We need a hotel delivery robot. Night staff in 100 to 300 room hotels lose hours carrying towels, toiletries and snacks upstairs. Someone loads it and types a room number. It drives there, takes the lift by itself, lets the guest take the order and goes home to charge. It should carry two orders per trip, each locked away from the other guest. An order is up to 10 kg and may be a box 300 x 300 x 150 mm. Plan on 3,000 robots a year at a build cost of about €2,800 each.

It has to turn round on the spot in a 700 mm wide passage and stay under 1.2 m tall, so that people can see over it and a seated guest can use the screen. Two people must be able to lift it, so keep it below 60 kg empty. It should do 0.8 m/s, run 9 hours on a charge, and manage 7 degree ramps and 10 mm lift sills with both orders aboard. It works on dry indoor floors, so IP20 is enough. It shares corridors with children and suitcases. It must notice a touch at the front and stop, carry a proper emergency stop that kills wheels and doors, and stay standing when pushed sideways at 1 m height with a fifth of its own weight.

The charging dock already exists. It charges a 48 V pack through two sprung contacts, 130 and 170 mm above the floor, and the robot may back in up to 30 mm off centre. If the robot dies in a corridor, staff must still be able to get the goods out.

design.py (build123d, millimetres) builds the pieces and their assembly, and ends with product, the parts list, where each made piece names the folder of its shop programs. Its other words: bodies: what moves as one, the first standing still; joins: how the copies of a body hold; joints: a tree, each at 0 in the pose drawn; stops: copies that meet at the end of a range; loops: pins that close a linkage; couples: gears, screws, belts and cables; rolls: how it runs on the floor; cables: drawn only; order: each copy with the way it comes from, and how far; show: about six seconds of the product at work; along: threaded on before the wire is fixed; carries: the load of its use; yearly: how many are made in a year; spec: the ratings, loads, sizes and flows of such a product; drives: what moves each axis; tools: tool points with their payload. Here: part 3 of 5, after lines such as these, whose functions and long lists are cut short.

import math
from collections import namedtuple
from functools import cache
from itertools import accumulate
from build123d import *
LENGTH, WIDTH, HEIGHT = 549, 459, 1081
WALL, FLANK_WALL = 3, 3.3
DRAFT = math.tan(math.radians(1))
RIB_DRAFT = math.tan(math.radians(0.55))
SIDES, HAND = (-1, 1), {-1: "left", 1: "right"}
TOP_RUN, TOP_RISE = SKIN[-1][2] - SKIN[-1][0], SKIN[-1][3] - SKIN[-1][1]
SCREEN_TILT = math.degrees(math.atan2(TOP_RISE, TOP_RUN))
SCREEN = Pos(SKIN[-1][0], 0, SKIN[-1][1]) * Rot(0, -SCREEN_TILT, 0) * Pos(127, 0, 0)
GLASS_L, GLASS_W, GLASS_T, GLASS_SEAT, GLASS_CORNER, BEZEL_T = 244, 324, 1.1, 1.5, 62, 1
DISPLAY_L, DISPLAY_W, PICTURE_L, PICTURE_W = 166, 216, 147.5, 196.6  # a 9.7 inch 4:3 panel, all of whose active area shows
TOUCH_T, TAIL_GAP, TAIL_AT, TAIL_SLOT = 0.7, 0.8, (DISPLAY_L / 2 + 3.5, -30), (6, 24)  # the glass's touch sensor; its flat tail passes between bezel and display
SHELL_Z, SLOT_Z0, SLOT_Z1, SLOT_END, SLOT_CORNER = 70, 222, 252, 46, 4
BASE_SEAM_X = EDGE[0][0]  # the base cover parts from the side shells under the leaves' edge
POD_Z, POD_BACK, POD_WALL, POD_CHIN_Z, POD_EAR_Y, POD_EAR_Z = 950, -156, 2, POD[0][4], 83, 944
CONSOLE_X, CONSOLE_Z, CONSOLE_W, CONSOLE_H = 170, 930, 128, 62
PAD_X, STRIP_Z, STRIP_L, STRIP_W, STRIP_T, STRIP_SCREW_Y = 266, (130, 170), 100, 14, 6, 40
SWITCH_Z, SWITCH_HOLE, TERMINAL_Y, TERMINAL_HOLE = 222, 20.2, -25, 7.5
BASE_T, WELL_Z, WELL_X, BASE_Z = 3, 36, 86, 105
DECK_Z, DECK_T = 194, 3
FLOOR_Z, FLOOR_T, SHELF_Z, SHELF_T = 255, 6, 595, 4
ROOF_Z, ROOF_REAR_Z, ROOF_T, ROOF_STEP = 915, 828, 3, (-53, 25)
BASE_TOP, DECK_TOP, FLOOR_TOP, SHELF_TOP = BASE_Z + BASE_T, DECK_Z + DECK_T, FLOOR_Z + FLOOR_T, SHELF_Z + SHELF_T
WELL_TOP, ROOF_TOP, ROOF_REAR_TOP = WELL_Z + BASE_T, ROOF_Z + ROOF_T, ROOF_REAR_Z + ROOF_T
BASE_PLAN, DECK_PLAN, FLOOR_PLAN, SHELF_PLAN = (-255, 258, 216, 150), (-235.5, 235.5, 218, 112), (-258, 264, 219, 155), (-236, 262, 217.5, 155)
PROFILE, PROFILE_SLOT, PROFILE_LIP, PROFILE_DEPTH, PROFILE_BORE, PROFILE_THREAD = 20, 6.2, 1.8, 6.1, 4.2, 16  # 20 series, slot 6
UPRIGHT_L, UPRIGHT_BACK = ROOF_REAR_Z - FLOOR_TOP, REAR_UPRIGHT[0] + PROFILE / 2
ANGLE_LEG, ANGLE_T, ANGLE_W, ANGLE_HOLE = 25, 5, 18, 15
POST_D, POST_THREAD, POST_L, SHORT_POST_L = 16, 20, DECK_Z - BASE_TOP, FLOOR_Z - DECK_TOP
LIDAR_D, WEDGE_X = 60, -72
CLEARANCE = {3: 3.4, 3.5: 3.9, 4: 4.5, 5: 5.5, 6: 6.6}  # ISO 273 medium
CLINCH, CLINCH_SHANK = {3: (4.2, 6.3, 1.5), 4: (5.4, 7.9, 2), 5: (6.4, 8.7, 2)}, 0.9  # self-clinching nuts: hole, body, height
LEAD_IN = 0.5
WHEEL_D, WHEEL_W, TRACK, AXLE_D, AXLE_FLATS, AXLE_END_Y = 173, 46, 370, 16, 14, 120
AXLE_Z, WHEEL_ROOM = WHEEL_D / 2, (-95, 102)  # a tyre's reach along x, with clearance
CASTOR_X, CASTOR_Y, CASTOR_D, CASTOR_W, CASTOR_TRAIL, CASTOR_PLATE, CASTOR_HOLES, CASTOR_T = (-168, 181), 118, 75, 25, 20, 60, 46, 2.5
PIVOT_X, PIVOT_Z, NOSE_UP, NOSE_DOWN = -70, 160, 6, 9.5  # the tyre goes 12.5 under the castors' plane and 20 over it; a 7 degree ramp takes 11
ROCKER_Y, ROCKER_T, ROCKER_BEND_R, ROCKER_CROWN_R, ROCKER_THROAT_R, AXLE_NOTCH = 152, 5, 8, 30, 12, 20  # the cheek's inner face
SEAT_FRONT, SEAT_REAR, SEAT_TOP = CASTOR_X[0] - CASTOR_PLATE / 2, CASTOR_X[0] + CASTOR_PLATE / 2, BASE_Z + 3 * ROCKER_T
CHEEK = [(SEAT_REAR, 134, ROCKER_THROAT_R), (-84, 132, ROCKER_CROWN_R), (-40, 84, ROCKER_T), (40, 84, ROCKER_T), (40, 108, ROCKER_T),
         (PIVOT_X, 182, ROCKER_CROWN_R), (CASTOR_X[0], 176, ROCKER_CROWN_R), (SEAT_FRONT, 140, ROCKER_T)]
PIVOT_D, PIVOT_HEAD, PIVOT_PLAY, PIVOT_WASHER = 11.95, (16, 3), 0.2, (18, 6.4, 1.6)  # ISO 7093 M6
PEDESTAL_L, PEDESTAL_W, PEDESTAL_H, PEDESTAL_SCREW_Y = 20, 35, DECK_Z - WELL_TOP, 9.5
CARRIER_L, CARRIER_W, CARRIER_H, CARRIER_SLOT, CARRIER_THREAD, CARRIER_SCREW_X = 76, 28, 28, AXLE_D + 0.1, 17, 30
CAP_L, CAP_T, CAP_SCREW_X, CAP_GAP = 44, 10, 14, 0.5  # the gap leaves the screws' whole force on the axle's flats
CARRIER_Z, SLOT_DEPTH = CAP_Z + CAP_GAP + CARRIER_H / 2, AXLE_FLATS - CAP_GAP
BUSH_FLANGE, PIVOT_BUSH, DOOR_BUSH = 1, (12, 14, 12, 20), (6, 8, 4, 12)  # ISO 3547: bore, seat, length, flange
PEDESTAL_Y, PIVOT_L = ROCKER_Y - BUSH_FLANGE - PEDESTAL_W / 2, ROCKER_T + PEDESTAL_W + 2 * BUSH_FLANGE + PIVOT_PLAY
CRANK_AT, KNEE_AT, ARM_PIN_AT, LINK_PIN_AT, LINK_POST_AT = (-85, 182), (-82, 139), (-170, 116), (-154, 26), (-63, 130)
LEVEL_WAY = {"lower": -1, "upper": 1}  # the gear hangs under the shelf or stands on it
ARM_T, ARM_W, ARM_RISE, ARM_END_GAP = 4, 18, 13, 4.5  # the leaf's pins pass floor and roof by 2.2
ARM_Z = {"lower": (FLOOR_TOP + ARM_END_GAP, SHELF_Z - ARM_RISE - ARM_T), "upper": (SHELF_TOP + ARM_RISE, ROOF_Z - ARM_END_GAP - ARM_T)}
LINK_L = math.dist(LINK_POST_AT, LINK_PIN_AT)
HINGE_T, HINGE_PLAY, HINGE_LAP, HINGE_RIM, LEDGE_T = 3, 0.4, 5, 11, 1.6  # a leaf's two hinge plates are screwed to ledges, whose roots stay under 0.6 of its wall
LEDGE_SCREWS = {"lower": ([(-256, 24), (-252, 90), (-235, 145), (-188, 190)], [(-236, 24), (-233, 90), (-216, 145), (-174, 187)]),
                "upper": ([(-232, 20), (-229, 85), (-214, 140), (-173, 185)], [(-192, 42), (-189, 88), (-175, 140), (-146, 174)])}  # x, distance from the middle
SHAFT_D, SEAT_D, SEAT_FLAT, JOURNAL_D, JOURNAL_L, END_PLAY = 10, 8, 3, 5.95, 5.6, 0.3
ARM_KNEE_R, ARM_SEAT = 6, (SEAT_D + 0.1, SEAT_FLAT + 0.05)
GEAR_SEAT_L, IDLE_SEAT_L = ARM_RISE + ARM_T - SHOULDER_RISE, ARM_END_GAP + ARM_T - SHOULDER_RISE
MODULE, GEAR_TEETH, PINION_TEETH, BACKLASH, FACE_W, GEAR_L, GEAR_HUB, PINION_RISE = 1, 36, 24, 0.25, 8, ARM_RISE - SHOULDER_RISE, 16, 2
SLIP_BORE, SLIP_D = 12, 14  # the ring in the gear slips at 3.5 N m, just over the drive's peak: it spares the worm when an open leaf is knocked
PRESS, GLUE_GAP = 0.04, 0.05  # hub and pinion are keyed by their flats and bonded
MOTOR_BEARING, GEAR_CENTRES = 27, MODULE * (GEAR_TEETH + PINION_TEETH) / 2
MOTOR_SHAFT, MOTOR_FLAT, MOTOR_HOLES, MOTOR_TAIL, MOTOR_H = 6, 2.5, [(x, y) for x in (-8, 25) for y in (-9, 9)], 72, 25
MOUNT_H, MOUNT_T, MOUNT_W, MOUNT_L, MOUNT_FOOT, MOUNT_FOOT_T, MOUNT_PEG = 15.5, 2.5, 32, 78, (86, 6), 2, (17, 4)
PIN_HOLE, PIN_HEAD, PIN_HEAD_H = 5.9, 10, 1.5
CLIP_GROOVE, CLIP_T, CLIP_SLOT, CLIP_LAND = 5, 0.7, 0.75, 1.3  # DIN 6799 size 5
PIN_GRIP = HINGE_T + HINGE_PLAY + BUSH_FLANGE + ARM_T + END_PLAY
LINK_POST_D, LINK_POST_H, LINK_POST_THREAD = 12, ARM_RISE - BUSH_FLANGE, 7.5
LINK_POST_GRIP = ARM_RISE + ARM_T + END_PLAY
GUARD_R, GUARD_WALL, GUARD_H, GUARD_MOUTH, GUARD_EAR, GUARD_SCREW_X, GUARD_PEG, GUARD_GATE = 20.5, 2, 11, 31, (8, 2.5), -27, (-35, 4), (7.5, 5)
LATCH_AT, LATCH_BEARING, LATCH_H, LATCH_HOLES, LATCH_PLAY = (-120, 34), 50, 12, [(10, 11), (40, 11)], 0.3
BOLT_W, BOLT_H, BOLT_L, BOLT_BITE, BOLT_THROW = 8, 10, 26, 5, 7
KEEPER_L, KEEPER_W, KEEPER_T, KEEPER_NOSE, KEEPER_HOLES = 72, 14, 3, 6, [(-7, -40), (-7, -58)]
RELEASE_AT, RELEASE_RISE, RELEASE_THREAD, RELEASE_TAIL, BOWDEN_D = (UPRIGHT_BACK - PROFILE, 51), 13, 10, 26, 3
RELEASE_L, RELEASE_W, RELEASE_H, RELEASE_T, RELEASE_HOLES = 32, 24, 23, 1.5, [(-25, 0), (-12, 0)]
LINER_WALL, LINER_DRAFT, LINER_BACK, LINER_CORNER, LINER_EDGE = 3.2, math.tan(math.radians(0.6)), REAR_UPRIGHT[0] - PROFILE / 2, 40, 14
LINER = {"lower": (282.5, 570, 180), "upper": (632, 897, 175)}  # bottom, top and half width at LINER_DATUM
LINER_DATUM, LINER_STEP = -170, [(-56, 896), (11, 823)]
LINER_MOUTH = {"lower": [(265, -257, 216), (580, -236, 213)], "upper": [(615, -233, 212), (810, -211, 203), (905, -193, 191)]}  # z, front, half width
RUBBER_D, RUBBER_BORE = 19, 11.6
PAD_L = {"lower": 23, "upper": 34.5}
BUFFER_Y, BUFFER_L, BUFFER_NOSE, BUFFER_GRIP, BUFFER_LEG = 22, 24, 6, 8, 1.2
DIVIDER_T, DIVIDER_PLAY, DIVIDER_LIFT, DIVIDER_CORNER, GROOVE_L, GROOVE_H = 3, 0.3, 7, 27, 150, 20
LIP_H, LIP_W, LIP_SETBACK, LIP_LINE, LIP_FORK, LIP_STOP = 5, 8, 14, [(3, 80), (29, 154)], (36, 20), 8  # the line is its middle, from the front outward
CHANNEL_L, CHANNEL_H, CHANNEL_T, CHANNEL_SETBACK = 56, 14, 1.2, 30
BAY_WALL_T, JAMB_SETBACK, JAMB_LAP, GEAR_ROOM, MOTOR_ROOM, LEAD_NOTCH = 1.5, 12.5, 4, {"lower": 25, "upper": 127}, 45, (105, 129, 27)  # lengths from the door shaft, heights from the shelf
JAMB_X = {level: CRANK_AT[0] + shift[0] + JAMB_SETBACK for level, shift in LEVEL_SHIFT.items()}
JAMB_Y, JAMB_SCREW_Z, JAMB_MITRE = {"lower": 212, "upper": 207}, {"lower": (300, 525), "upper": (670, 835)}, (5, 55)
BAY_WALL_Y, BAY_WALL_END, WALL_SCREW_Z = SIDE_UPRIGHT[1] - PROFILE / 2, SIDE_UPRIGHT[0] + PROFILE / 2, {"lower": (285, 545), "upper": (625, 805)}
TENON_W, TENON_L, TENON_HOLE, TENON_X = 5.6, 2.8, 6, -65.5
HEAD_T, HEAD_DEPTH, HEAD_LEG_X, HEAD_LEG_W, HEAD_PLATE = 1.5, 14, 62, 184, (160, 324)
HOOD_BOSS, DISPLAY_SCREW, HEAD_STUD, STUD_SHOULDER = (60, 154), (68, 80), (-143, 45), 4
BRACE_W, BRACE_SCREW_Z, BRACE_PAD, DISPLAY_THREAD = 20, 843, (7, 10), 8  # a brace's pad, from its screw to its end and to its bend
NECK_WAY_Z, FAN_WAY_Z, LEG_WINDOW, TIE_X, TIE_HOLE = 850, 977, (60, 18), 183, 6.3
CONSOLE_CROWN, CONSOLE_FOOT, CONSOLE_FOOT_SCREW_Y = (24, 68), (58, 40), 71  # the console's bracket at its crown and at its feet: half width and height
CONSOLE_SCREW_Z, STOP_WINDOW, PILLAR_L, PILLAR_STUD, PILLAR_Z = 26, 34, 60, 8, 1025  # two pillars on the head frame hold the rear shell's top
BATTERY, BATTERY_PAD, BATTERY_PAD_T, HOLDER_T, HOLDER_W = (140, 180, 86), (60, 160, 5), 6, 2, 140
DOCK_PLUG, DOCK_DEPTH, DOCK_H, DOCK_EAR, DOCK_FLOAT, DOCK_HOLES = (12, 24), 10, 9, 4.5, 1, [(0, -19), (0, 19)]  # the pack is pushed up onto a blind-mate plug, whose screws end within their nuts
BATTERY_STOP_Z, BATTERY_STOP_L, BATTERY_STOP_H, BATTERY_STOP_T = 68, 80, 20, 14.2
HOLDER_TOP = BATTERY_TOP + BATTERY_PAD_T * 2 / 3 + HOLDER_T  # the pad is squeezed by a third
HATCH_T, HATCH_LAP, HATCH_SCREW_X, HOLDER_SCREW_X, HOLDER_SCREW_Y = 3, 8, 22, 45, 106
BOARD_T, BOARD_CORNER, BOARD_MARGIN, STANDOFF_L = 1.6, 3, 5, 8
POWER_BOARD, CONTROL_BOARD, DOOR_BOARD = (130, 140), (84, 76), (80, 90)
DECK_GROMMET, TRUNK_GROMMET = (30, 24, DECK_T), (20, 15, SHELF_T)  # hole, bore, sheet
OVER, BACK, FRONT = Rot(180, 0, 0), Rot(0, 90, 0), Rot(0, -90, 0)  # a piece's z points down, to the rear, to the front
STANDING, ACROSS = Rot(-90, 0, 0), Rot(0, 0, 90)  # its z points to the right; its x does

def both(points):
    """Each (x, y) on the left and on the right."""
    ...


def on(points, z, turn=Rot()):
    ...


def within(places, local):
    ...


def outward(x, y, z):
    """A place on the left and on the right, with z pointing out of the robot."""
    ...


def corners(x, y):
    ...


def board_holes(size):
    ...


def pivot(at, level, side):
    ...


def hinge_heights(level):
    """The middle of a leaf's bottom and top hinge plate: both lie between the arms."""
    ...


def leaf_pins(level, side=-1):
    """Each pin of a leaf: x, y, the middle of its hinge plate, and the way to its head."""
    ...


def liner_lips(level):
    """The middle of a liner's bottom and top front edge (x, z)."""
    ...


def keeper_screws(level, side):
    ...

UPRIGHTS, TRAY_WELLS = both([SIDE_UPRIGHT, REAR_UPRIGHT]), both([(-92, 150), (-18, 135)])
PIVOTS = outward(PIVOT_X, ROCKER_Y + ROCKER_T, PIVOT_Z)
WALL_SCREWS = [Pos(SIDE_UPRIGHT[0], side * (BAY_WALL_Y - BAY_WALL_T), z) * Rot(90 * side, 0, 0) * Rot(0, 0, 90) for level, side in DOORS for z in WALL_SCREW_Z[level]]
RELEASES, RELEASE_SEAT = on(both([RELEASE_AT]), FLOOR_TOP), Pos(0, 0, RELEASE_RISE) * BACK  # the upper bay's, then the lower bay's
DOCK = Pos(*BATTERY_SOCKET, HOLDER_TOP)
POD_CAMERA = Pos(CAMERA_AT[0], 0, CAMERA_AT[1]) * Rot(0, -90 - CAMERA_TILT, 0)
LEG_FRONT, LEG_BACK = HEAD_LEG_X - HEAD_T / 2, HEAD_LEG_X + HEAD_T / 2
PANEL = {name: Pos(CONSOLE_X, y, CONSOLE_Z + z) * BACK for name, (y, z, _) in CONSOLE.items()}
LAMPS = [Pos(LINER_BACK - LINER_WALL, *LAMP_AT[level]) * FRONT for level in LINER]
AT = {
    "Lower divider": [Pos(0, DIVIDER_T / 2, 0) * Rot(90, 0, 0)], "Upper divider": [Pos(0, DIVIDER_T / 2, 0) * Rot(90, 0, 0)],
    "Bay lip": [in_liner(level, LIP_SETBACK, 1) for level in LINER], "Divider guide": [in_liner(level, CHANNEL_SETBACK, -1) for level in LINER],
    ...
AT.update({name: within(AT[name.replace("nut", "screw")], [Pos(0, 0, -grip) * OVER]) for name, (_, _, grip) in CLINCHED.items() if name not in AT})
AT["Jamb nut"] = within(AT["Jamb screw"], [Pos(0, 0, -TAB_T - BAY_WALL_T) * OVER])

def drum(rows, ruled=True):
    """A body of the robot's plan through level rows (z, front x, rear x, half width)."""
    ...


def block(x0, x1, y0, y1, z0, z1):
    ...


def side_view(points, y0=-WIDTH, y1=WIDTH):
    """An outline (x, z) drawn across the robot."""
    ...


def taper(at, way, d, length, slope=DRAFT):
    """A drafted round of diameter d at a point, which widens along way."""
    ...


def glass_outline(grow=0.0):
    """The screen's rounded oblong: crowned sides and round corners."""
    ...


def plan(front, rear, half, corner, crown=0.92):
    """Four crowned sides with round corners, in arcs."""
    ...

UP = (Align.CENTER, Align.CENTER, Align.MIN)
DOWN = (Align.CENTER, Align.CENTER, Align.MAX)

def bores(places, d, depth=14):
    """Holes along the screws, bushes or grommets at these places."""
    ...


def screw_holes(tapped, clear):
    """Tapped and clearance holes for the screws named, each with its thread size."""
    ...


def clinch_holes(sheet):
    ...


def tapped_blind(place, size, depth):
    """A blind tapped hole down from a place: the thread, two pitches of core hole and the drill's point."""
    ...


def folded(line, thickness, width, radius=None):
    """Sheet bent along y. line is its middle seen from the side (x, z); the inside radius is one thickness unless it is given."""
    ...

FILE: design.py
HOLDER_HALF = [(BATTERY[1] / 2 + 2, HOLDER_TOP - HOLDER_T / 2), (BATTERY[1] / 2 + 2, WELL_TOP + HOLDER_T / 2), (BATTERY[1] / 2 + 25, WELL_TOP + HOLDER_T / 2)]
HOLDER_LINE = [(-x, z) for x, z in HOLDER_HALF[::-1]] + HOLDER_HALF


def make_battery_holder():
    with BuildPart() as holder:
        add(folded(HOLDER_LINE, HOLDER_T, HOLDER_W))
        add([hole.moved(AT["Battery holder"][0].inverse()) for hole in clinch_holes("Battery holder")], mode=Mode.SUBTRACT)
        with BuildSketch(Plane(AT["Battery holder"][0].inverse() * DOCK)):
            RectangleRounded(*[size + 2 * DOCK_FLOAT for size in DOCK_PLUG], 2)
        extrude(amount=-HOLDER_T, mode=Mode.SUBTRACT)
    return holder.part


def make_battery_hatch():
    with BuildPart() as hatch:
        with BuildSketch() as outline:
            Rectangle(BATTERY[0] + 2 * HATCH_LAP, BATTERY[1] + 2 * HATCH_LAP)
            Rectangle(2 * HATCH_SCREW_X + 20, 2 * HOLDER_SCREW_Y + 20)
            fillet(outline.vertices(), 5)
            with Locations(*corners(HATCH_SCREW_X, HOLDER_SCREW_Y)):
                Circle(CLEARANCE[5] / 2, mode=Mode.SUBTRACT)
        extrude(amount=HATCH_T)
    return hatch.part


def under_screen(x, depth):
    """The height at x of the plane that lies depth under the glass."""
    return SCREEN.position.Z + (x - SCREEN.position.X) * TOP_RISE / TOP_RUN - depth / math.cos(math.radians(SCREEN_TILT))


FRONT_LEG_X = POD_BACK + HEAD_T / 2
HEAD_LINE = [(FRONT_LEG_X + 20, ROOF_TOP + HEAD_T / 2), (FRONT_LEG_X, ROOF_TOP + HEAD_T / 2), (FRONT_LEG_X, under_screen(FRONT_LEG_X, HEAD_DEPTH + HEAD_T / 2)),
             (HEAD_LEG_X, under_screen(HEAD_LEG_X, HEAD_DEPTH + HEAD_T / 2)), (HEAD_LEG_X, ROOF_REAR_TOP + HEAD_T / 2), (HEAD_LEG_X + 40, ROOF_REAR_TOP + HEAD_T / 2)]


def make_head_frame():
    """Carries the display, the hood, the pod and the screen computer."""
    with BuildPart() as frame:
        add(folded(HEAD_LINE, HEAD_T, HEAD_LEG_W))
        with BuildSketch(Plane(SCREEN).offset(-HEAD_DEPTH)):
            RectangleRounded(*HEAD_PLATE, 12)
        extrude(amount=-HEAD_T)
        with BuildSketch(Plane(SCREEN).offset(-HEAD_DEPTH)):
            RectangleRounded(110, 140, 12)
            with Locations(TAIL_AT):
                RectangleRounded(*TAIL_SLOT, 2)
        extrude(amount=2 * HEAD_T, both=True, mode=Mode.SUBTRACT)
        with BuildSketch(Plane.YZ.offset(HEAD_LEG_X)):
            with Locations((0, NECK_WAY_Z), (0, FAN_WAY_Z)):
                SlotOverall(*LEG_WINDOW)
        extrude(amount=HEAD_T, both=True, mode=Mode.SUBTRACT)
        with BuildSketch(Plane.XY.offset(ROOF_TOP)):  # the front foot slides under the two studs
            with Locations(*both([HEAD_STUD])):
                SlotCenterPoint((10, 0), (0, 0), STUD_SHOULDER + 0.4)
        extrude(amount=HEAD_T, mode=Mode.SUBTRACT)
        add(screw_holes({}, {"Hood screw": 3.5, "Display screw": 3, "Camera bracket screw": 3, "Computer screw": 3, "Head rear screw": 4}), mode=Mode.SUBTRACT)
        add(clinch_holes("Head frame") + bores(AT["Fan"], 35) + bores(AT["Antenna"], 6.5) + bores(AT["Head grommet"], TRUNK_GROMMET[0]), mode=Mode.SUBTRACT)
    return frame.part


BRACE_TOP = [(SCREEN * Pos(run - DISPLAY_SCREW[0], 0, -HEAD_DEPTH - 1.5 * HEAD_T)).position for run in (-BRACE_PAD[0], BRACE_PAD[1])]
BRACE_LINE = [(p.X, p.Z) for p in BRACE_TOP] + [(LEG_FRONT - HEAD_T / 2, BRACE_SCREW_Z + run) for run in (BRACE_PAD[1], -BRACE_PAD[0])]


def make_head_brace():
    """Closes the head frame's top and rear leg to a triangle, so that a push on the head bends neither."""
    with BuildPart() as brace:
        add(folded(BRACE_LINE, HEAD_T, BRACE_W))
        add(bores(within([AT["Head brace"][0].inverse()], [AT["Display screw"][0], AT["Brace screw"][0]]), CLEARANCE[3], 3), mode=Mode.SUBTRACT)
    return brace.part


CONSOLE_HALF = [(CONSOLE_X - WALL - HEAD_T / 2, CONSOLE_CROWN[0]), *[(LEG_BACK + HEAD_T / 2, y) for y in (CONSOLE_FOOT[0], CONSOLE_FOOT_SCREW_Y + 9)]]
CONSOLE_LINE = [(x, -y) for x, y in CONSOLE_HALF[::-1]] + CONSOLE_HALF


def make_console_bracket():
    """Lies behind the console's floor all round the stop button, and leads a blow on it into the head frame. Drawn lying."""
    half = [(x, CONSOLE_FOOT[1] / 2) for x in (LEG_FRONT, LEG_BACK + 10)] + [(x, CONSOLE_CROWN[1] / 2) for x in (CONSOLE_X - WALL - 10, CONSOLE_X)]
    with BuildPart() as bracket:
        add(folded(CONSOLE_LINE, HEAD_T, HEAD_LEG_W))
        with BuildSketch():
            Polygon(*[(x, -y) for x, y in half], *half[::-1], align=None)
        extrude(amount=WIDTH, both=True, mode=Mode.INTERSECT)
        holes = clinch_holes("Console bracket") + screw_holes({}, {"Console bracket screw": 4}) + bores([PANEL["stop"]], STOP_WINDOW)
        add([hole.moved(AT["Console bracket"][0].inverse()) for hole in holes], mode=Mode.SUBTRACT)
    return bracket.part


CAMERA_SEAT = [(POD_CAMERA * Pos(along, 0, -HEAD_T / 2)).position for along in (8, -21)]
CAMERA_LINE = [(p.X, p.Z) for p in CAMERA_SEAT] + [(POD_BACK - HEAD_T / 2, CAMERA_SEAT[1].Z), (POD_BACK - HEAD_T / 2, 953)]


def make_camera_bracket():
    with BuildPart() as bracket:
        add(folded(CAMERA_LINE, HEAD_T, 60))
        add(clinch_holes("Camera bracket") + screw_holes({}, {"Pod camera screw": 3}), mode=Mode.SUBTRACT)
    return bracket.part


def wedge(back=0.0):
    """The blind sector behind the scanner, which ends the slot at each side."""
    reach = (SLOT_END - WEDGE_X) / (WIDTH / 2 - 20) * (WIDTH - 20)
    with BuildSketch() as sector:
        Polygon((WEDGE_X + back, 20), (WEDGE_X + back, -20), (WEDGE_X + back + reach, -WIDTH), (LENGTH, -WIDTH), (LENGTH, WIDTH), (WEDGE_X + back + reach, WIDTH), align=None)
    return sector.sketch


def make_sill():
    """The white ceiling of the scanner slot."""
    with BuildPart() as sill:
        with BuildSketch(Plane.XY.offset(SLOT_Z1)):
            add(plan(*FLOOR_PLAN))
            add(wedge(8), mode=Mode.SUBTRACT)
        extrude(amount=FLOOR_Z - SLOT_Z1)
        add(screw_holes({}, {"Sill screw": 4}), mode=Mode.SUBTRACT)
    return sill.part


def tray_wells(inset):
    return [taper((x, y, DECK_TOP + (WALL if inset else 0)), (0, 0, 1), 14 - 2 * inset, SLOT_Z0 - DECK_TOP - 1, 2 * DRAFT) for x, y in TRAY_WELLS]


TRAY_LOW, TRAY_HIGH, TRAY_HALF = SLOT_Z0 - WALL, SLOT_Z1 - 0.3, WIDTH / 2 - 5.3
TRAY_LEAN = 0.4


def leaning_wedge(foot, crest):
    return Solid.make_loft([wedge(back).face().outer_wire().moved(Pos(0, 0, z)) for back, z in ((foot, TRAY_LOW - 1), (crest, TRAY_HIGH))], True)


def make_scanner_tray():
    """Floor and back wall of the scanner slot, between the side shells."""
    with BuildPart() as tray:
        with BuildSketch(Plane.XY.offset(TRAY_LOW)):
            with BuildLine():
                for hand in SIDES:
                    ThreePointArc((BASE_SEAM_X, hand * (TRAY_HALF - 4)), (-30, hand * TRAY_HALF), (SLOT_END + 10, hand * TRAY_HALF))
                Line(*both([(BASE_SEAM_X, TRAY_HALF - 4)]))
                Line(*both([(SLOT_END + 10, TRAY_HALF)]))
            make_face()
            with Locations((BASE_SEAM_X, 0)):
                Circle(LIDAR_D / 2 + 1, mode=Mode.SUBTRACT)
        extrude(amount=TRAY_HIGH - TRAY_LOW)
        slot = block(-LENGTH, 100, -WIDTH / 2, WIDTH / 2, SLOT_Z0, TRAY_HIGH).cut(leaning_wedge(0, TRAY_LEAN))
        add([slot, leaning_wedge(WALL, WALL - TRAY_LEAN)], mode=Mode.SUBTRACT)
        add(tray_wells(0))
        add(tray_wells(2), mode=Mode.SUBTRACT)
        add(screw_holes({}, {"Tray screw": 4}), mode=Mode.SUBTRACT)
    return tray.part


def make_screen_bezel():
    with BuildPart() as bezel:
        with BuildSketch():
            add(glass_outline())
            RectangleRounded(PICTURE_L + 0.8, PICTURE_W + 0.8, 2, mode=Mode.SUBTRACT)
        extrude(amount=BEZEL_T)
    return bezel.part


def make_charging_strip():
    with BuildPart() as strip:
        with BuildSketch():
            SlotOverall(STRIP_L, STRIP_W, rotation=90)
            with Locations(*both([(0, STRIP_SCREW_Y)]), (0, TERMINAL_Y)):
                Circle(3 / 2, mode=Mode.SUBTRACT)
        extrude(amount=STRIP_T)
    return strip.part


# ================================================================ posts, uprights and suspension
def post(length):
    with BuildPart() as bar:
        Cylinder(POST_D / 2, length, align=UP)
        chamfer(bar.edges().filter_by(GeomType.CIRCLE), LEAD_IN)
        add([tapped_blind(end, 6, POST_THREAD) for end in (OVER, Pos(0, 0, length))], mode=Mode.SUBTRACT)
    return bar.part


def make_post():
    return post(POST_L)


def make_short_post():
    return post(SHORT_POST_L)


def profile_outline():
    half, lip, floor = PROFILE / 2, PROFILE / 2 - PROFILE_LIP, PROFILE / 2 - PROFILE_DEPTH
    eighth = [(floor, 2.8), (lip - 1.6, 5.5), (lip, 5.5), (lip, PROFILE_SLOT / 2), (half, PROFILE_SLOT / 2), (half, half - 1)]
    side = [(x, -y) for x, y in eighth[::-1]] + eighth
    return [p for turn in (side, [(-y, x) for x, y in side], [(-x, -y) for x, y in side], [(y, -x) for x, y in side]) for p in turn]


def make_upright():
    with BuildPart() as upright:
        with BuildSketch():
            Polygon(*profile_outline(), align=None)
            Circle(PROFILE_BORE / 2, mode=Mode.SUBTRACT)
        extrude(amount=UPRIGHT_L)
        with Locations(OVER, Pos(0, 0, UPRIGHT_L)):
            Cylinder(5 / 2, PROFILE_THREAD, align=DOWN, mode=Mode.SUBTRACT)
    return upright.part


def make_shelf_angle():
    with BuildPart() as angle:
        with BuildSketch(Plane.XZ):
            Polygon((0, 0), (0, -ANGLE_LEG), (ANGLE_T, -ANGLE_LEG), (ANGLE_T, -ANGLE_T), (ANGLE_LEG, -ANGLE_T), (ANGLE_LEG, 0), align=None)
        extrude(amount=ANGLE_W / 2, both=True)
        with Locations((ANGLE_HOLE, 0, 0)):
            Hole(4 / 2)
        with Locations(Pos(0, 0, -ANGLE_HOLE) * FRONT):
            Hole(CLEARANCE[4] / 2)
    return angle.part


def turned(outline):
    """A piece turned about z from its outline (radius, z), which begins and ends on the axis."""
    with BuildPart() as piece:
        with BuildSketch(Plane.XZ):
            Polygon(*outline, align=None)
        revolve(axis=Axis.Z)
    return piece.part


def make_pedestal():
    """Stands between the well's floor and the deck, and carries a rocker's two bushes."""
    seat = PIVOT_BUSH[1] / 2
    with BuildPart() as pedestal:
        Box(PEDESTAL_L, PEDESTAL_W, PEDESTAL_H, align=UP)
        with Locations(*outward(0, PEDESTAL_W / 2, PIVOT_Z - WELL_TOP)):
            CounterSinkHole(seat, seat + LEAD_IN, counter_sink_angle=90)
        add([tapped_blind(hole, 6, POST_THREAD) for hole in within([OVER, Pos(0, 0, PEDESTAL_H)], on(both([(0, PEDESTAL_SCREW_Y)]), 0))], mode=Mode.SUBTRACT)
    return pedestal.part


def rocker_line(side, top=DECK_Z):
    """The middle of a rocker's sheet seen from behind (y, z): the castor's seat, then the cheek."""
    y, z = ROCKER_Y + ROCKER_T / 2, BASE_Z + ROCKER_T / 2
    return [(side * (CASTOR_Y - CASTOR_PLATE / 2), z), (side * y, z), (side * y, top)]

def rocker(side):
    """Drawn across the robot: its x is the robot's y."""
    with BuildPart() as beam:
        with BuildSketch(Plane(ACROSS.inverse() * Plane.XZ.offset(-side * (ROCKER_Y + ROCKER_T / 2)).location)) as cheek:
            Polygon((SEAT_FRONT, SEAT_TOP), (SEAT_REAR, SEAT_TOP), *[(x, z) for x, z, _ in CHEEK], align=None)
            for x, z, radius in CHEEK:
                fillet(cheek.vertices().sort_by_distance((x, z, 0))[0], radius)
            SlotCenterPoint((0, WELL_Z), (0, AXLE_Z), AXLE_NOTCH, mode=Mode.SUBTRACT)
        extrude(amount=ROCKER_T / 2, both=True)
        with Locations((0, -CASTOR_X[0])):
            add(folded(rocker_line(side, SEAT_TOP), ROCKER_T, CASTOR_PLATE, ROCKER_BEND_R))
        holes = bores(PIVOTS, PIVOT_BUSH[0]) + screw_holes({"Front castor screw": 5}, {"Carrier screw": 6})
        add([hole.moved(ACROSS.inverse()) for hole in holes], mode=Mode.SUBTRACT)
    return beam.part


def make_left_rocker():
    return rocker(-1)


def make_right_rocker():
    return rocker(1)


def make_pivot_pin():
    """Its head is welded to the rocker's cheek."""
    r, head, height = PIVOT_D / 2, PIVOT_HEAD[0] / 2, PIVOT_HEAD[1]
    with BuildPart() as pin:
        add(turned([(0, -PIVOT_L), (r - LEAD_IN, -PIVOT_L), (r, LEAD_IN - PIVOT_L), (r, 0), (head, 0), (head, height - LEAD_IN), (head - LEAD_IN, height), (0, height)]))
        add(tapped_blind(OVER * Pos(0, 0, PIVOT_L), 6, POST_THREAD), mode=Mode.SUBTRACT)
    return pin.part


def make_wheel_carrier():
    """Screwed to the rocker's cheek, which lies toward +y; the axle bears on the slot's floor."""
    with BuildPart() as carrier:
        Box(CARRIER_L, CARRIER_W, CARRIER_H)
        with Locations((0, 0, -CARRIER_H / 2)):
            Box(CARRIER_SLOT, CARRIER_W, SLOT_DEPTH, align=UP, mode=Mode.SUBTRACT)
        add([tapped_blind(OVER * Pos(x * CAP_SCREW_X, 0, CARRIER_H / 2), 6, CARRIER_THREAD) for x in (-1, 1)], mode=Mode.SUBTRACT)
        add([tapped_blind(STANDING * Pos(x * CARRIER_SCREW_X, 0, CARRIER_W / 2), 6, CARRIER_THREAD) for x in (-1, 1)], mode=Mode.SUBTRACT)
    return carrier.part


def make_axle_cap():
    with BuildPart() as cap:
        with BuildSketch():
            Rectangle(CAP_L, CARRIER_W)
            with GridLocations(2 * CAP_SCREW_X, 0, 2, 1):
                Circle(CLEARANCE[6] / 2, mode=Mode.SUBTRACT)
        extrude(amount=CAP_T)
    return cap.part


def tube(d, bore, length):
    with BuildPart() as sleeve:
        with BuildSketch():
            Circle(d / 2)
            Circle(bore / 2, mode=Mode.SUBTRACT)
        extrude(amount=length)
    return sleeve.part


def make_lower_liner_pad():
    return tube(RUBBER_D, RUBBER_BORE, PAD_L["lower"])


def make_upper_liner_pad():
    return tube(RUBBER_D, RUBBER_BORE, PAD_L["upper"])


def buffer_outline():
    """Rubber edge trim (x, z): two legs on the liner's lip, and a nose that takes a push on the shut leaf."""
    inner, outer = LINER_WALL / 2, LINER_WALL / 2 + BUFFER_LEG
    half = [(0, inner), (BUFFER_GRIP, inner), (BUFFER_GRIP, outer), (-BUFFER_NOSE / 2, outer), (-BUFFER_NOSE, BUFFER_LEG)]
    return half + [(x, -z) for x, z in half[::-1]]


def make_door_buffer():
    with BuildPart() as buffer:
        with BuildSketch(Plane.XZ):
            Polygon(*buffer_outline(), align=None)
        extrude(amount=BUFFER_L / 2, both=True)
    return buffer.part


def battery_stop_outline():
    """Rubber profile (x, z), glued to the well's wall; its slope leads the pack in."""
    return [(0, 0), (0, BATTERY_STOP_H), (-BATTERY_STOP_T, BATTERY_STOP_H), (-BATTERY_STOP_T, BATTERY_STOP_H / 2), (4 - BATTERY_STOP_T, 0)]


def make_battery_stop():
    with BuildPart() as stop:
        with BuildSketch(Plane.XZ):
            Polygon(*battery_stop_outline(), align=None)
        extrude(amount=BATTERY_STOP_L / 2, both=True)
    return stop.part


def make_battery_pad():
    with BuildPart() as pad:
        with BuildSketch():
            RectangleRounded(*BATTERY_PAD)
        extrude(amount=BATTERY_PAD_T)
    return pad.part


# ================================================================ door gear
def flatted(d, flat):
    """A round with one flat, which faces +x at that distance from the axis."""
    with BuildSketch() as bore:
        Circle(d / 2)
        with Locations((flat + d / 2, 0)):
            Rectangle(d, d, mode=Mode.SUBTRACT)
    return bore.sketch


def shaft_length(level):
    low, high = ARM_Z[level]
    return high - low - ARM_T + GEAR_SEAT_L + IDLE_SEAT_L + 2 * JOURNAL_L


def shaft_end(journal, seat):
    """Journal and seat, from a shaft's tip to its shoulder (radius, depth)."""
    return [(JOURNAL_D / 2 - LEAD_IN, 0), (JOURNAL_D / 2, LEAD_IN), (JOURNAL_D / 2, journal), (SEAT_D / 2 - 0.3, journal), (SEAT_D / 2, journal + 0.3),
            (SEAT_D / 2, journal + seat), (SHAFT_D / 2, journal + seat)]


def door_shaft(level):
    length = shaft_length(level)
    with BuildPart() as shaft:
        add(turned([(0, 0), *shaft_end(JOURNAL_L, GEAR_SEAT_L), *[(r, length - z) for r, z in shaft_end(JOURNAL_L, IDLE_SEAT_L)[::-1]], (0, length)]))
        add([block(SEAT_FLAT, SHAFT_D, -SHAFT_D, SHAFT_D, *span) for span in ((0, JOURNAL_L + GEAR_SEAT_L), (length - JOURNAL_L - IDLE_SEAT_L, length))], mode=Mode.SUBTRACT)
    return shaft.part


def make_lower_door_shaft():
    return door_shaft("lower")


def make_upper_door_shaft():
    return door_shaft("upper")


ARM_KNEE, ARM_TIP = (Vector(at) - Vector(CRANK_AT) for at in (KNEE_AT, ARM_PIN_AT))


def make_door_arm():
    """Cranked, so that it reaches round the side shell's edge when the leaf is open."""
    with BuildPart() as arm:
        with BuildSketch() as outline:
            for a, b in ((Vector(), ARM_KNEE), (ARM_KNEE, ARM_TIP)):
                SlotCenterPoint((a + b) / 2, b, ARM_W)
            fillet(outline.vertices().sort_by_distance(ARM_KNEE + Vector(-ARM_W / 2, ARM_W / 2))[0], ARM_KNEE_R)
            add(flatted(*ARM_SEAT), rotation=MOTOR_BEARING, mode=Mode.SUBTRACT)
            with Locations(ARM_TIP):
                Circle(DOOR_BUSH[1] / 2, mode=Mode.SUBTRACT)
        extrude(amount=ARM_T)
    return arm.part


def make_follower_link():
    with BuildPart() as link:
        with BuildSketch():
            SlotCenterPoint((LINK_L / 2, 0), (LINK_L, 0), ARM_W)
            with Locations((0, 0), (LINK_L, 0)):
                Circle(DOOR_BUSH[1] / 2, mode=Mode.SUBTRACT)
        extrude(amount=ARM_T)
    return link.part


def spur(teeth):
    """Involute teeth of 20 degrees, one of them on +x."""
    pitch = MODULE * teeth / 2
    base, root, tip = pitch * math.cos(math.radians(20)), pitch - 1.25 * MODULE, pitch + MODULE

    def flank(r, tooth, hand):
        roll = math.acos(min(base / r, 1))
        half = (math.pi * MODULE / 2 - BACKLASH / 2) / (2 * pitch) + math.tan(math.radians(20)) - math.radians(20) - math.tan(roll) + roll
        return Vector(r, 0).rotate(Axis.Z, 360 * tooth / teeth + hand * math.degrees(half))

    radii, edges = [root, pitch - 0.6 * MODULE, pitch, pitch + 0.5 * MODULE, tip], []
    for k in range(teeth):
        edges += [Edge.make_spline([flank(r, k, hand) for r in radii]) for hand in (-1, 1)]
        edges += [Edge.make_three_point_arc(flank(tip, k, -1), flank(tip, k, 0), flank(tip, k, 1)),
                  Edge.make_three_point_arc(flank(root, k, 1), flank(root, k + 0.5, 0), flank(root, k + 1, -1))]
    return Face(Wire(edges))


def hub_bore():
    return flatted(SEAT_D + GLUE_GAP, SEAT_FLAT + 0.02)


def pinion_bore():
    return flatted(MOTOR_SHAFT + GLUE_GAP, MOTOR_FLAT + 0.02)


def make_gear_hub():
    """Stands on its collar, which lies against the arm."""
    with BuildPart() as hub:
        Cylinder(SLIP_BORE / 2, GEAR_L, align=UP)
        Cylinder(GEAR_HUB / 2, GEAR_L - FACE_W, align=UP)
        extrude(hub_bore(), amount=GEAR_L, mode=Mode.SUBTRACT)
    return hub.part


def make_tolerance_ring():
    return tube(SLIP_D + PRESS, SLIP_BORE - PRESS, FACE_W)


def make_door_gear():
    with BuildPart() as gear:
        extrude(spur(GEAR_TEETH), amount=FACE_W, dir=(0, 0, 1))
        Hole(SLIP_D / 2)
    return gear.part


def make_door_pinion():
    with BuildPart() as pinion:
        extrude(spur(PINION_TEETH), amount=FACE_W, dir=(0, 0, 1))
        extrude(pinion_bore(), amount=FACE_W, mode=Mode.SUBTRACT)
    return pinion.part


def clip_end(grip):
    """A journal's end with the groove for its clip (radius, length)."""
    r, end = JOURNAL_D / 2, grip + CLIP_SLOT + CLIP_LAND
    return [(r, grip), (CLIP_GROOVE / 2, grip), (CLIP_GROOVE / 2, grip + CLIP_SLOT), (r, grip + CLIP_SLOT), (r, end - 0.4), (r - 0.4, end), (0, end)]


PIN_OUTLINE = [(0, PIN_HEAD_H), (PIN_HEAD / 2 - 0.4, PIN_HEAD_H), (PIN_HEAD / 2, PIN_HEAD_H - 0.4), (PIN_HEAD / 2, 0), (JOURNAL_D / 2, 0), *[(r, -z) for r, z in clip_end(PIN_GRIP)]]


def make_leaf_pin():
    return turned(PIN_OUTLINE[::-1])  # knurled to 6.15 under the head, where it sits in the hinge plate


def make_link_post():
    with BuildPart() as stud:
        add(turned([(0, 0), (LINK_POST_D / 2 - 0.3, 0), (LINK_POST_D / 2, 0.3), (LINK_POST_D / 2, LINK_POST_H), (JOURNAL_D / 2, LINK_POST_H), *clip_end(LINK_POST_GRIP)]))
        add(tapped_blind(OVER, 4, LINK_POST_THREAD), mode=Mode.SUBTRACT)
    return stud.part


def mount_body(inset):
    with BuildPart() as body:
        with BuildSketch(Plane.XY.offset(-1)):
            with Locations(((MOUNT_L - 30) / 2, 0)):
                RectangleRounded(MOUNT_L + 30 - 2 * inset, MOUNT_W - 2 * inset, 4 - inset)
        extrude(amount=MOUNT_H + 1 - (MOUNT_T if inset else 0), taper=1)
    return body.part


def mount_face():
    with BuildPart() as face:
        add(mount_body(0))
        with BuildSketch(Plane.XY.offset(-1)):
            with Locations((MOUNT_FOOT[0] - 3, 0)):
                RectangleRounded(20, MOUNT_W - 3, 3)
        extrude(amount=MOUNT_FOOT_T + 1)
    return face.part


def make_motor_mount():
    """An open-ended cap over the pinion; a peg in the shelf takes the tooth force."""
    peg_x, peg_d = MOUNT_PEG
    with BuildPart() as mount:
        add(mount_face())
        add(mount_body(2), mode=Mode.SUBTRACT)
        add(side_view([(peg_x - 0.9, -1), (peg_x + 0.9, -1), (peg_x + 1.1, MOUNT_H - 1), (peg_x - 1.1, MOUNT_H - 1)], 1 - MOUNT_W / 2, MOUNT_W / 2 - 1))
        add(side_view([(-40, -2), (100, -2), (100, 0), (10, 0), (-2, MOUNT_H - MOUNT_T), (-14.5, MOUNT_H - MOUNT_T), (-14.5, 20), (-40, 20)]), mode=Mode.SUBTRACT)
        add(taper((peg_x, 0, -3), (0, 0, 1), peg_d, MOUNT_H + 2, RIB_DRAFT))
        with Locations((0, 0, MOUNT_H)):
            Hole(11 / 2)
            with Locations(*MOTOR_HOLES):
                Hole(CLEARANCE[3] / 2)
            with Locations(*both([MOUNT_FOOT])):
                Hole(CLEARANCE[4] / 2)
    return mount.part


def make_gear_guard():
    """A ring round the door gear, open toward the pinion, which lies behind the bay wall."""
    (peg_x, peg_d), (ear_w, ear_t), lean = GUARD_PEG, GUARD_EAR, RIB_DRAFT * GUARD_H
    with BuildPart() as guard:
        with BuildSketch(Plane.XZ.rotated((0, 0, GUARD_MOUTH))):
            Polygon((GUARD_R, 0), (GUARD_R + GUARD_WALL, 0), (GUARD_R + GUARD_WALL - lean, GUARD_H), (GUARD_R + lean, GUARD_H), align=None)
        revolve(axis=Axis.Z, revolution_arc=360 - 2 * GUARD_MOUTH)
        with BuildSketch():
            SlotCenterPoint((peg_x / 2, 0), (peg_x, 0), ear_w)
            Circle(GUARD_R + GUARD_WALL / 2, mode=Mode.SUBTRACT)
            with Locations((GUARD_SCREW_X, 0)):
                Circle(CLEARANCE[3] / 2, mode=Mode.SUBTRACT)
        extrude(amount=ear_t)
        add(taper((peg_x, 0, -3), (0, 0, 1), peg_d, 4, RIB_DRAFT))
        with BuildSketch(Plane.XZ):  # a gate for the shaft's tip, as the door is hung
            with Locations((0, GUARD_GATE[1] + GUARD_H / 2)):
                Trapezoid(GUARD_GATE[0] + 1, GUARD_H, 87, rotation=180)
        extrude(amount=2 * GUARD_R, both=True, mode=Mode.SUBTRACT)
    return guard.part


def keeper_outline():
    """Corners (x, y, radius): a nose that pushes the bolt back, and the notch that it springs into."""
    tail, floor = KEEPER_NOSE - KEEPER_L, -BOLT_BITE - 1
    return [(-KEEPER_W, tail, 3), (0, tail, 3), (0, -BOLT_W - 1, 1), (floor, -BOLT_W - 1, 1), (floor, LATCH_PLAY, 1), (0, LATCH_PLAY, 1), (0, KEEPER_NOSE, 2), (-KEEPER_W, KEEPER_NOSE, 3)]


def make_keeper():
    with BuildPart() as keeper:
        with BuildSketch() as outline:
            Polygon(*[corner[:2] for corner in keeper_outline()], align=None)
            for x, y, radius in keeper_outline():
                fillet(outline.vertices().sort_by_distance((x, y, 0))[0], radius)
            with Locations(*KEEPER_HOLES):
                Circle(3 / 2, mode=Mode.SUBTRACT)
        extrude(amount=KEEPER_T / 2, both=True)
    return keeper.part


def hinge_plate(level, end):
    """Carries a leaf's pins, and at the end that has no link its keeper. The left leaf's; turned over, it is the right leaf's."""
    screws = [(x, -y) for x, y in LEDGE_SCREWS[level][end]]
    (arm_x, arm_y), (link_x, link_y) = pivot(ARM_PIN_AT, level, -1), pivot(LINK_PIN_AT, level, -1)
    with BuildPart() as plate:
        with BuildSketch():
            Polygon(*screws, (arm_x + HINGE_LAP, arm_y), (link_x + HINGE_LAP, link_y + HINGE_LAP), align=None)
            offset(amount=HINGE_LAP)
            front, rear = screws[1][0] + HINGE_RIM, arm_x - HINGE_RIM
            if rear - front > HINGE_RIM:  # a window lightens the deep plates
                with Locations(((front + rear) / 2, (arm_y + link_y) / 2)):
                    RectangleRounded(rear - front, link_y - arm_y, HINGE_LAP, mode=Mode.SUBTRACT)
            with Locations(*screws):
                Circle(3 / 2, mode=Mode.SUBTRACT)
            with Locations(*[(x, y) for x, y, z, _ in leaf_pins(level) if z == hinge_heights(level)[end]]):
                Circle(PIN_HOLE / 2, mode=Mode.SUBTRACT)
            if end == (level == "upper"):
                with Locations(*[(place.position.X, place.position.Y) for place in keeper_screws(level, -1)]):
                    Circle(CLEARANCE[3] / 2, mode=Mode.SUBTRACT)
        extrude(amount=HINGE_T / 2, both=True)
    return plate.part


def make_lower_bottom_hinge_plate():
    return hinge_plate("lower", 0)


def make_lower_top_hinge_plate():
    return hinge_plate("lower", 1)


def make_upper_bottom_hinge_plate():
    return hinge_plate("upper", 0)


def make_upper_top_hinge_plate():
    return hinge_plate("upper", 1)


RELEASE_LINE = [(-RELEASE_L, RELEASE_T / 2), (-RELEASE_T / 2, RELEASE_T / 2), (-RELEASE_T / 2, RELEASE_H)]


def make_release_bracket():
    with BuildPart() as bracket:
        add(folded(RELEASE_LINE, RELEASE_T, RELEASE_W))
        add(bores(on(RELEASE_HOLES, RELEASE_T), CLEARANCE[4]) + bores([RELEASE_SEAT], RELEASE_THREAD + 0.2), mode=Mode.SUBTRACT)
    return bracket.part


# ================================================================ bays
def bay_wall_line(level, side):
    """The middle of a bay wall's sheet seen from above (x, y), from the upright to the jamb's edge."""
    x, y = JAMB_X[level] + BAY_WALL_T / 2, BAY_WALL_Y - BAY_WALL_T / 2
    return [(BAY_WALL_END, side * y), (x, side * y), (x, side * JAMB_Y[level])]


def bay_wall(level, side):
    """Closes the bay's side up to the shell, and props the plate above beside the door shaft. Drawn lying: its y is the robot's -z, its z the robot's y."""
    way, crank_x, (low, high) = LEVEL_WAY[level], pivot(CRANK_AT, level, side)[0], (FLOOR_TOP, SHELF_Z) if level == "lower" else (SHELF_TOP, ROOF_Z)
    shelf, lying = low if level == "upper" else high, STANDING.inverse()
    with BuildPart() as wall:
        add(folded(bay_wall_line(level, side), BAY_WALL_T, 2 * HEIGHT))
        with BuildSketch(Plane(OVER)):
            with Locations((0, (low + high) / 2)):
                Rectangle(LENGTH, high - low)
            with Locations((crank_x, shelf)):  # gear and motor
                RectangleRounded(2 * GEAR_ROOM[level], 2 * MOTOR_ROOM, 3, mode=Mode.SUBTRACT)
            if way > 0:  # under the shoulder
                Polygon((ROOF_STEP[0] - 5, high), (ROOF_STEP[1] - 5, ROOF_REAR_Z - 2), (LENGTH, ROOF_REAR_Z - 2), (LENGTH, high), align=None, mode=Mode.SUBTRACT)
            else:
                with Locations((crank_x + sum(LEAD_NOTCH[:2]) / 2, shelf)):  # the motor's lead
                    RectangleRounded(LEAD_NOTCH[1] - LEAD_NOTCH[0], 2 * LEAD_NOTCH[2], 6, mode=Mode.SUBTRACT)
            with Locations(*[(TENON_X, z) for z in ((high,) if way > 0 else (low, high))]):
                RectangleRounded(TENON_W, 2 * TENON_L, 1)
        extrude(amount=WIDTH, both=True, mode=Mode.INTERSECT)
        if way > 0:  # the shell leans in at the top
            with BuildSketch(Plane(lying * Plane.YZ.location)):
                with Locations((side * JAMB_Y[level], high)):
                    Polygon((-JAMB_MITRE[0], 0), (0, -JAMB_MITRE[1]), (JAMB_MITRE[0], 0), align=None)
            extrude(amount=LENGTH, both=True, mode=Mode.SUBTRACT)
        add(bores(within([lying], WALL_SCREWS), CLEARANCE[4]) + bores(within([lying], AT["Jamb nut"]), CLINCH[4][0], 5), mode=Mode.SUBTRACT)
    return wall.part


def make_lower_left_wall():
    return bay_wall("lower", -1)


def make_lower_right_wall():
    return bay_wall("lower", 1)


def make_upper_left_wall():
    return bay_wall("upper", -1)


def make_upper_right_wall():
    return bay_wall("upper", 1)


def liner_section(level, inset, front=-300):
    """The liner seen from the side (x, z): floor, back, then the ceiling forward."""
    bottom, top, _ = LINER[level]
    back = LINER_BACK - inset
    floor = [(x, bottom + inset + LINER_DRAFT * (x - LINER_DATUM)) for x in (front, back)]
    ceiling = [(x, top - inset - LINER_DRAFT * (x - LINER_DATUM)) for x in (back, front)]
    if level == "upper":
        (x0, _), (x1, z1) = [(x - 0.45 * inset, z - inset) for x, z in LINER_STEP]
        ceiling[:1] = [(back, z1 - LINER_DRAFT * (back - x1)), (x1, z1), (x0, top - inset - LINER_DRAFT * (x0 - LINER_DATUM))]
    return floor + ceiling


@cache
def liner_body(level, inset=0):
    half = [(x, LINER[level][2] - inset - LINER_DRAFT * (x - LINER_DATUM)) for x in (-300, LINER_BACK - inset)]
    with BuildPart() as body:
        with BuildSketch(Plane.XZ) as section:
            Polygon(*liner_section(level, inset), align=None)
            if level == "upper":
                for k, radius in ((0, 30 - inset), (1, 30 + inset)):
                    fillet(section.vertices().sort_by_distance((*LINER_STEP[k], 0))[0], radius)
        extrude(amount=WIDTH, both=True)
        with BuildSketch() as outline:
            Polygon(*[(x, -y) for x, y in half], *half[::-1], align=None)
            fillet(outline.vertices().sort_by(Axis.X)[2:], LINER_CORNER - inset)
        extrude(amount=HEIGHT, mode=Mode.INTERSECT)
        walls = [f for f in body.faces() if abs(f.normal_at().Z) < 1e-4 and f.center().X > -299]
        fillet([e for f in walls for e in f.edges() if abs(e.tangent_at(0.5).Z) < 0.95], LINER_EDGE - inset)
    return body.part


def groove_ribs(level):
    """Two pairs of ribs from the back wall, which take the divider between them."""
    (_, (back, floor), (_, ceiling), *_), ribs = liner_section(level, LINER_WALL), []
    for z, way in ((floor, 1), (ceiling, -1)):
        for side in SIDES:
            ends = [(back + 1, DIVIDER_T / 2 + 0.2, 4.2, GROOVE_H), (back - GROOVE_L, DIVIDER_T / 2 + 0.2 + RIB_DRAFT * GROOVE_L, 4.2 - 2 * RIB_DRAFT * GROOVE_L, 1)]
            ribs.append(Solid.make_loft([Wire.make_polygon([(x, side * y, z - 2.5 * way), (x, side * (y + w), z - 2.5 * way), (x, side * (y + w), z + h * way), (x, side * y, z + h * way)])
                                         for x, y, w, h in ends], True))
    return ribs


@cache
def liner_back(level):
    bottom, top, _ = LINER[level]
    with BuildPart() as back:
        add(drum([(z, front, -front, half) for z, front, half in LINER_MOUTH[level]]))
        add(block(-70, LENGTH / 2, -WIDTH / 2, WIDTH / 2, bottom - 20, top + 20))
        add(liner_body(level, LINER_WALL), mode=Mode.SUBTRACT)
        add(groove_ribs(level))
        add(screw_holes({}, {"Liner screw": 4}) + bores(LAMPS, 12.2), mode=Mode.SUBTRACT)
    return back.part


def liner(level):
    with BuildPart() as tub:
        add(liner_back(level))
        add(liner_body(level), mode=Mode.INTERSECT)
    return tub.part


def make_lower_liner():
    return liner("lower")


def make_upper_liner():
    return liner("upper")


def make_bay_lip():
    """Keeps round goods from rolling out; its fork holds the divider's foot sideways and forward."""
    (near_x, near_y), (far_x, far_y) = LIP_LINE
    with BuildPart() as lip:
        with BuildSketch():
            with BuildLine():
                middle = ThreePointArc((near_x, -near_y), (0, 0), (near_x, near_y))
                for side in SIDES:
                    TangentArc((near_x, side * near_y), (far_x, side * far_y), tangent=(middle % (side > 0)) * side)
                offset(amount=LIP_W / 2)
            make_face()
            RectangleRounded(*LIP_FORK, 3, align=(Align.MIN, Align.CENTER))
            with Locations((LIP_STOP, 0)):
                Rectangle(LIP_FORK[0], DIVIDER_T + 2 * DIVIDER_PLAY, align=(Align.MIN, Align.CENTER), mode=Mode.SUBTRACT)
        extrude(amount=LIP_H)
    return lip.part


def channel_outline():
    """An extruded channel (y, z) for the divider's top edge."""
    inner = DIVIDER_T / 2 + DIVIDER_PLAY
    half = [(inner + CHANNEL_T, 0), (inner + CHANNEL_T, CHANNEL_H), (inner, CHANNEL_H), (inner, CHANNEL_T)]
    return half + [(-y, z) for y, z in half[::-1]]


def make_divider_guide():
    with BuildPart() as channel:
        with BuildSketch(Plane.YZ):
            Polygon(*channel_outline(), align=None)
        extrude(amount=CHANNEL_L)
    return channel.part


def divider(level):
    """Lies flat; its y is the robot's z. It comes out when it is lifted over the bay's lip."""
    low, high = (x + LIP_SETBACK + LIP_STOP + 2 * DIVIDER_PLAY for x, _ in liner_lips(level))
    floor, ceiling = liner_section(level, LINER_WALL, low)[:2], [(x, z - DIVIDER_LIFT) for x, z in liner_section(level, LINER_WALL, high)[2:]]
    with BuildPart() as panel:
        with BuildSketch() as outline:
            Polygon(*floor, *ceiling, align=None)
            fillet(outline.vertices().sort_by(Axis.X)[2:], DIVIDER_CORNER)
            fillet(outline.vertices().sort_by(Axis.X)[:2], 1)
            with Locations((low + 45, (floor[0][1] + ceiling[-1][1]) / 2)):
                SlotOverall(70, 22, rotation=90, mode=Mode.SUBTRACT)
        extrude(amount=DIVIDER_T)
    return panel.part


def make_lower_divider():
    return divider("lower")


def make_upper_divider():
    return divider("upper")


def board(size):
    with BuildPart() as laminate:
        with BuildSketch():
            RectangleRounded(*size, BOARD_CORNER)
            with Locations(*board_holes(size)):
                Circle(3.2 / 2, mode=Mode.SUBTRACT)
        extrude(amount=BOARD_T)
    return laminate.part


def make_power_board():
    return board(POWER_BOARD)


def make_control_board():
    return board(CONTROL_BOARD)


def make_door_board():
    return board(DOOR_BOARD)


AXLE_L = TRACK / 2 - AXLE_END_Y


def make_hub_stator():
    """Axle, two sealed bearings and the wound stator; z points out of the robot."""
    r = AXLE_D / 2
    with BuildPart() as stator:
        add(turned([(0, -AXLE_L), (r - 1, -AXLE_L), (r, 1 - AXLE_L), (r, -21), (17.5, -21), (17.5, -12), (12, -12), (12, -3), (40, -3), (40, -13), (59.5, -13), (59.5, 13),
                    (40, 13), (40, 3), (12, 3), (12, 11), (17.5, 11), (17.5, 20), (0, 20)]))
        add([block(-r, r, hand * AXLE_FLATS / 2, hand * r, -AXLE_L, ROCKER_Y - TRACK / 2) for hand in SIDES], mode=Mode.SUBTRACT)
    return stator.part


def make_hub_brake():
    """Inside the hub, on the stator: springs press its lining on the outer cover unless its coil is fed."""
    return turned([(25, 3), (39, 3), (39, 16.8), (25, 16.8)])


def make_hub_rotor():
    """The magnet ring between two covers."""
    w = WHEEL_W / 2
    return turned([(AXLE_D / 2 + 0.2, -w - 1), (24, -w - 1), (30, 3 - w), (64, 3 - w), (68, -w), (68, w), (64, w - 3), (30, w - 3), (24, w), (0, w), (0, 20.1), (17.55, 20.1), (17.55, 12),
                   (22, 12), (24, 17), (60, 17), (60, -17), (24, -17), (22, -13), (17.55, -13), (17.55, -21.1), (AXLE_D / 2 + 0.2, -21.1)])


def make_tyre():
    with BuildPart() as tyre:
        Cylinder(WHEEL_D / 2, WHEEL_W)
        fillet(tyre.edges().filter_by(GeomType.CIRCLE), 8)
        Cylinder(68, WHEEL_W, mode=Mode.SUBTRACT)
        add([tube(WHEEL_D + 2, WHEEL_D - 4, 2.5).moved(Pos(0, 0, z)) for z in (-9.5, 7)], mode=Mode.SUBTRACT)
    return tyre.part


CASTOR_AXLE = Pos(-CASTOR_TRAIL, 0, CASTOR_D / 2 - BASE_Z) * Rot(90, 0, 0)
CASTOR_CROWN, CASTOR_HUB = -11.5, 28


def make_castor_plate():
    with BuildPart() as plate:
        with BuildSketch():
            RectangleRounded(CASTOR_PLATE, CASTOR_PLATE, 6)
            with GridLocations(CASTOR_HOLES, CASTOR_HOLES, 2, 2):
                Circle(CLEARANCE[5] / 2, mode=Mode.SUBTRACT)
        extrude(amount=-CASTOR_T)
        add(turned([(0, -16.5), (5, -16.5), (7.5, -14.1), (5, -14.1), (5, -6.9), (23, -6.9), (18, -1), (0, -1)]))  # upper race and king pin
    return plate.part


def make_castor_fork():
    axle = CASTOR_AXLE.position
    with BuildPart() as fork:
        with BuildSketch(Plane.YZ):
            with Locations((0, CASTOR_CROWN - BASE_Z)):
                RectangleRounded(CASTOR_HUB + 2 * CASTOR_T, 2 * BASE_Z, 6)
                RectangleRounded(CASTOR_HUB, 2 * BASE_Z - 2 * CASTOR_T, 3.5, mode=Mode.SUBTRACT)
        extrude(amount=CASTOR_D, both=True)
        with BuildSketch(Plane.XZ) as leg:
            Polygon((axle.X - 11, axle.Z - 10), (axle.X + 7, axle.Z - 10), (25, CASTOR_CROWN - 9), (25, 0), (-25, 0), align=None)
            fillet(leg.vertices().sort_by(Axis.Y)[:2], 8)
        extrude(amount=CASTOR_D, both=True, mode=Mode.INTERSECT)
        with Locations((0, 0, CASTOR_CROWN)):
            Cone(25, 23, 4.5, align=UP)
            Cylinder(5.1, 20, mode=Mode.SUBTRACT)
        with Locations(CASTOR_AXLE):
            Cylinder(4, CASTOR_HUB + 2 * CASTOR_T + 2)
    return fork.part


def make_castor_wheel():
    with BuildPart() as wheel:
        with Locations(CASTOR_AXLE):
            Cylinder(CASTOR_D / 2, CASTOR_W)
        fillet(wheel.edges().filter_by(GeomType.CIRCLE), 4)
        with Locations(*[CASTOR_AXLE * Pos(0, 0, side * CASTOR_W / 2) for side in SIDES]):
            Cylinder(26, 14, mode=Mode.SUBTRACT)
        with Locations(CASTOR_AXLE):
            Cylinder(9, CASTOR_HUB - 0.4)
            Cylinder(4.1, CASTOR_HUB, mode=Mode.SUBTRACT)
    return wheel.part
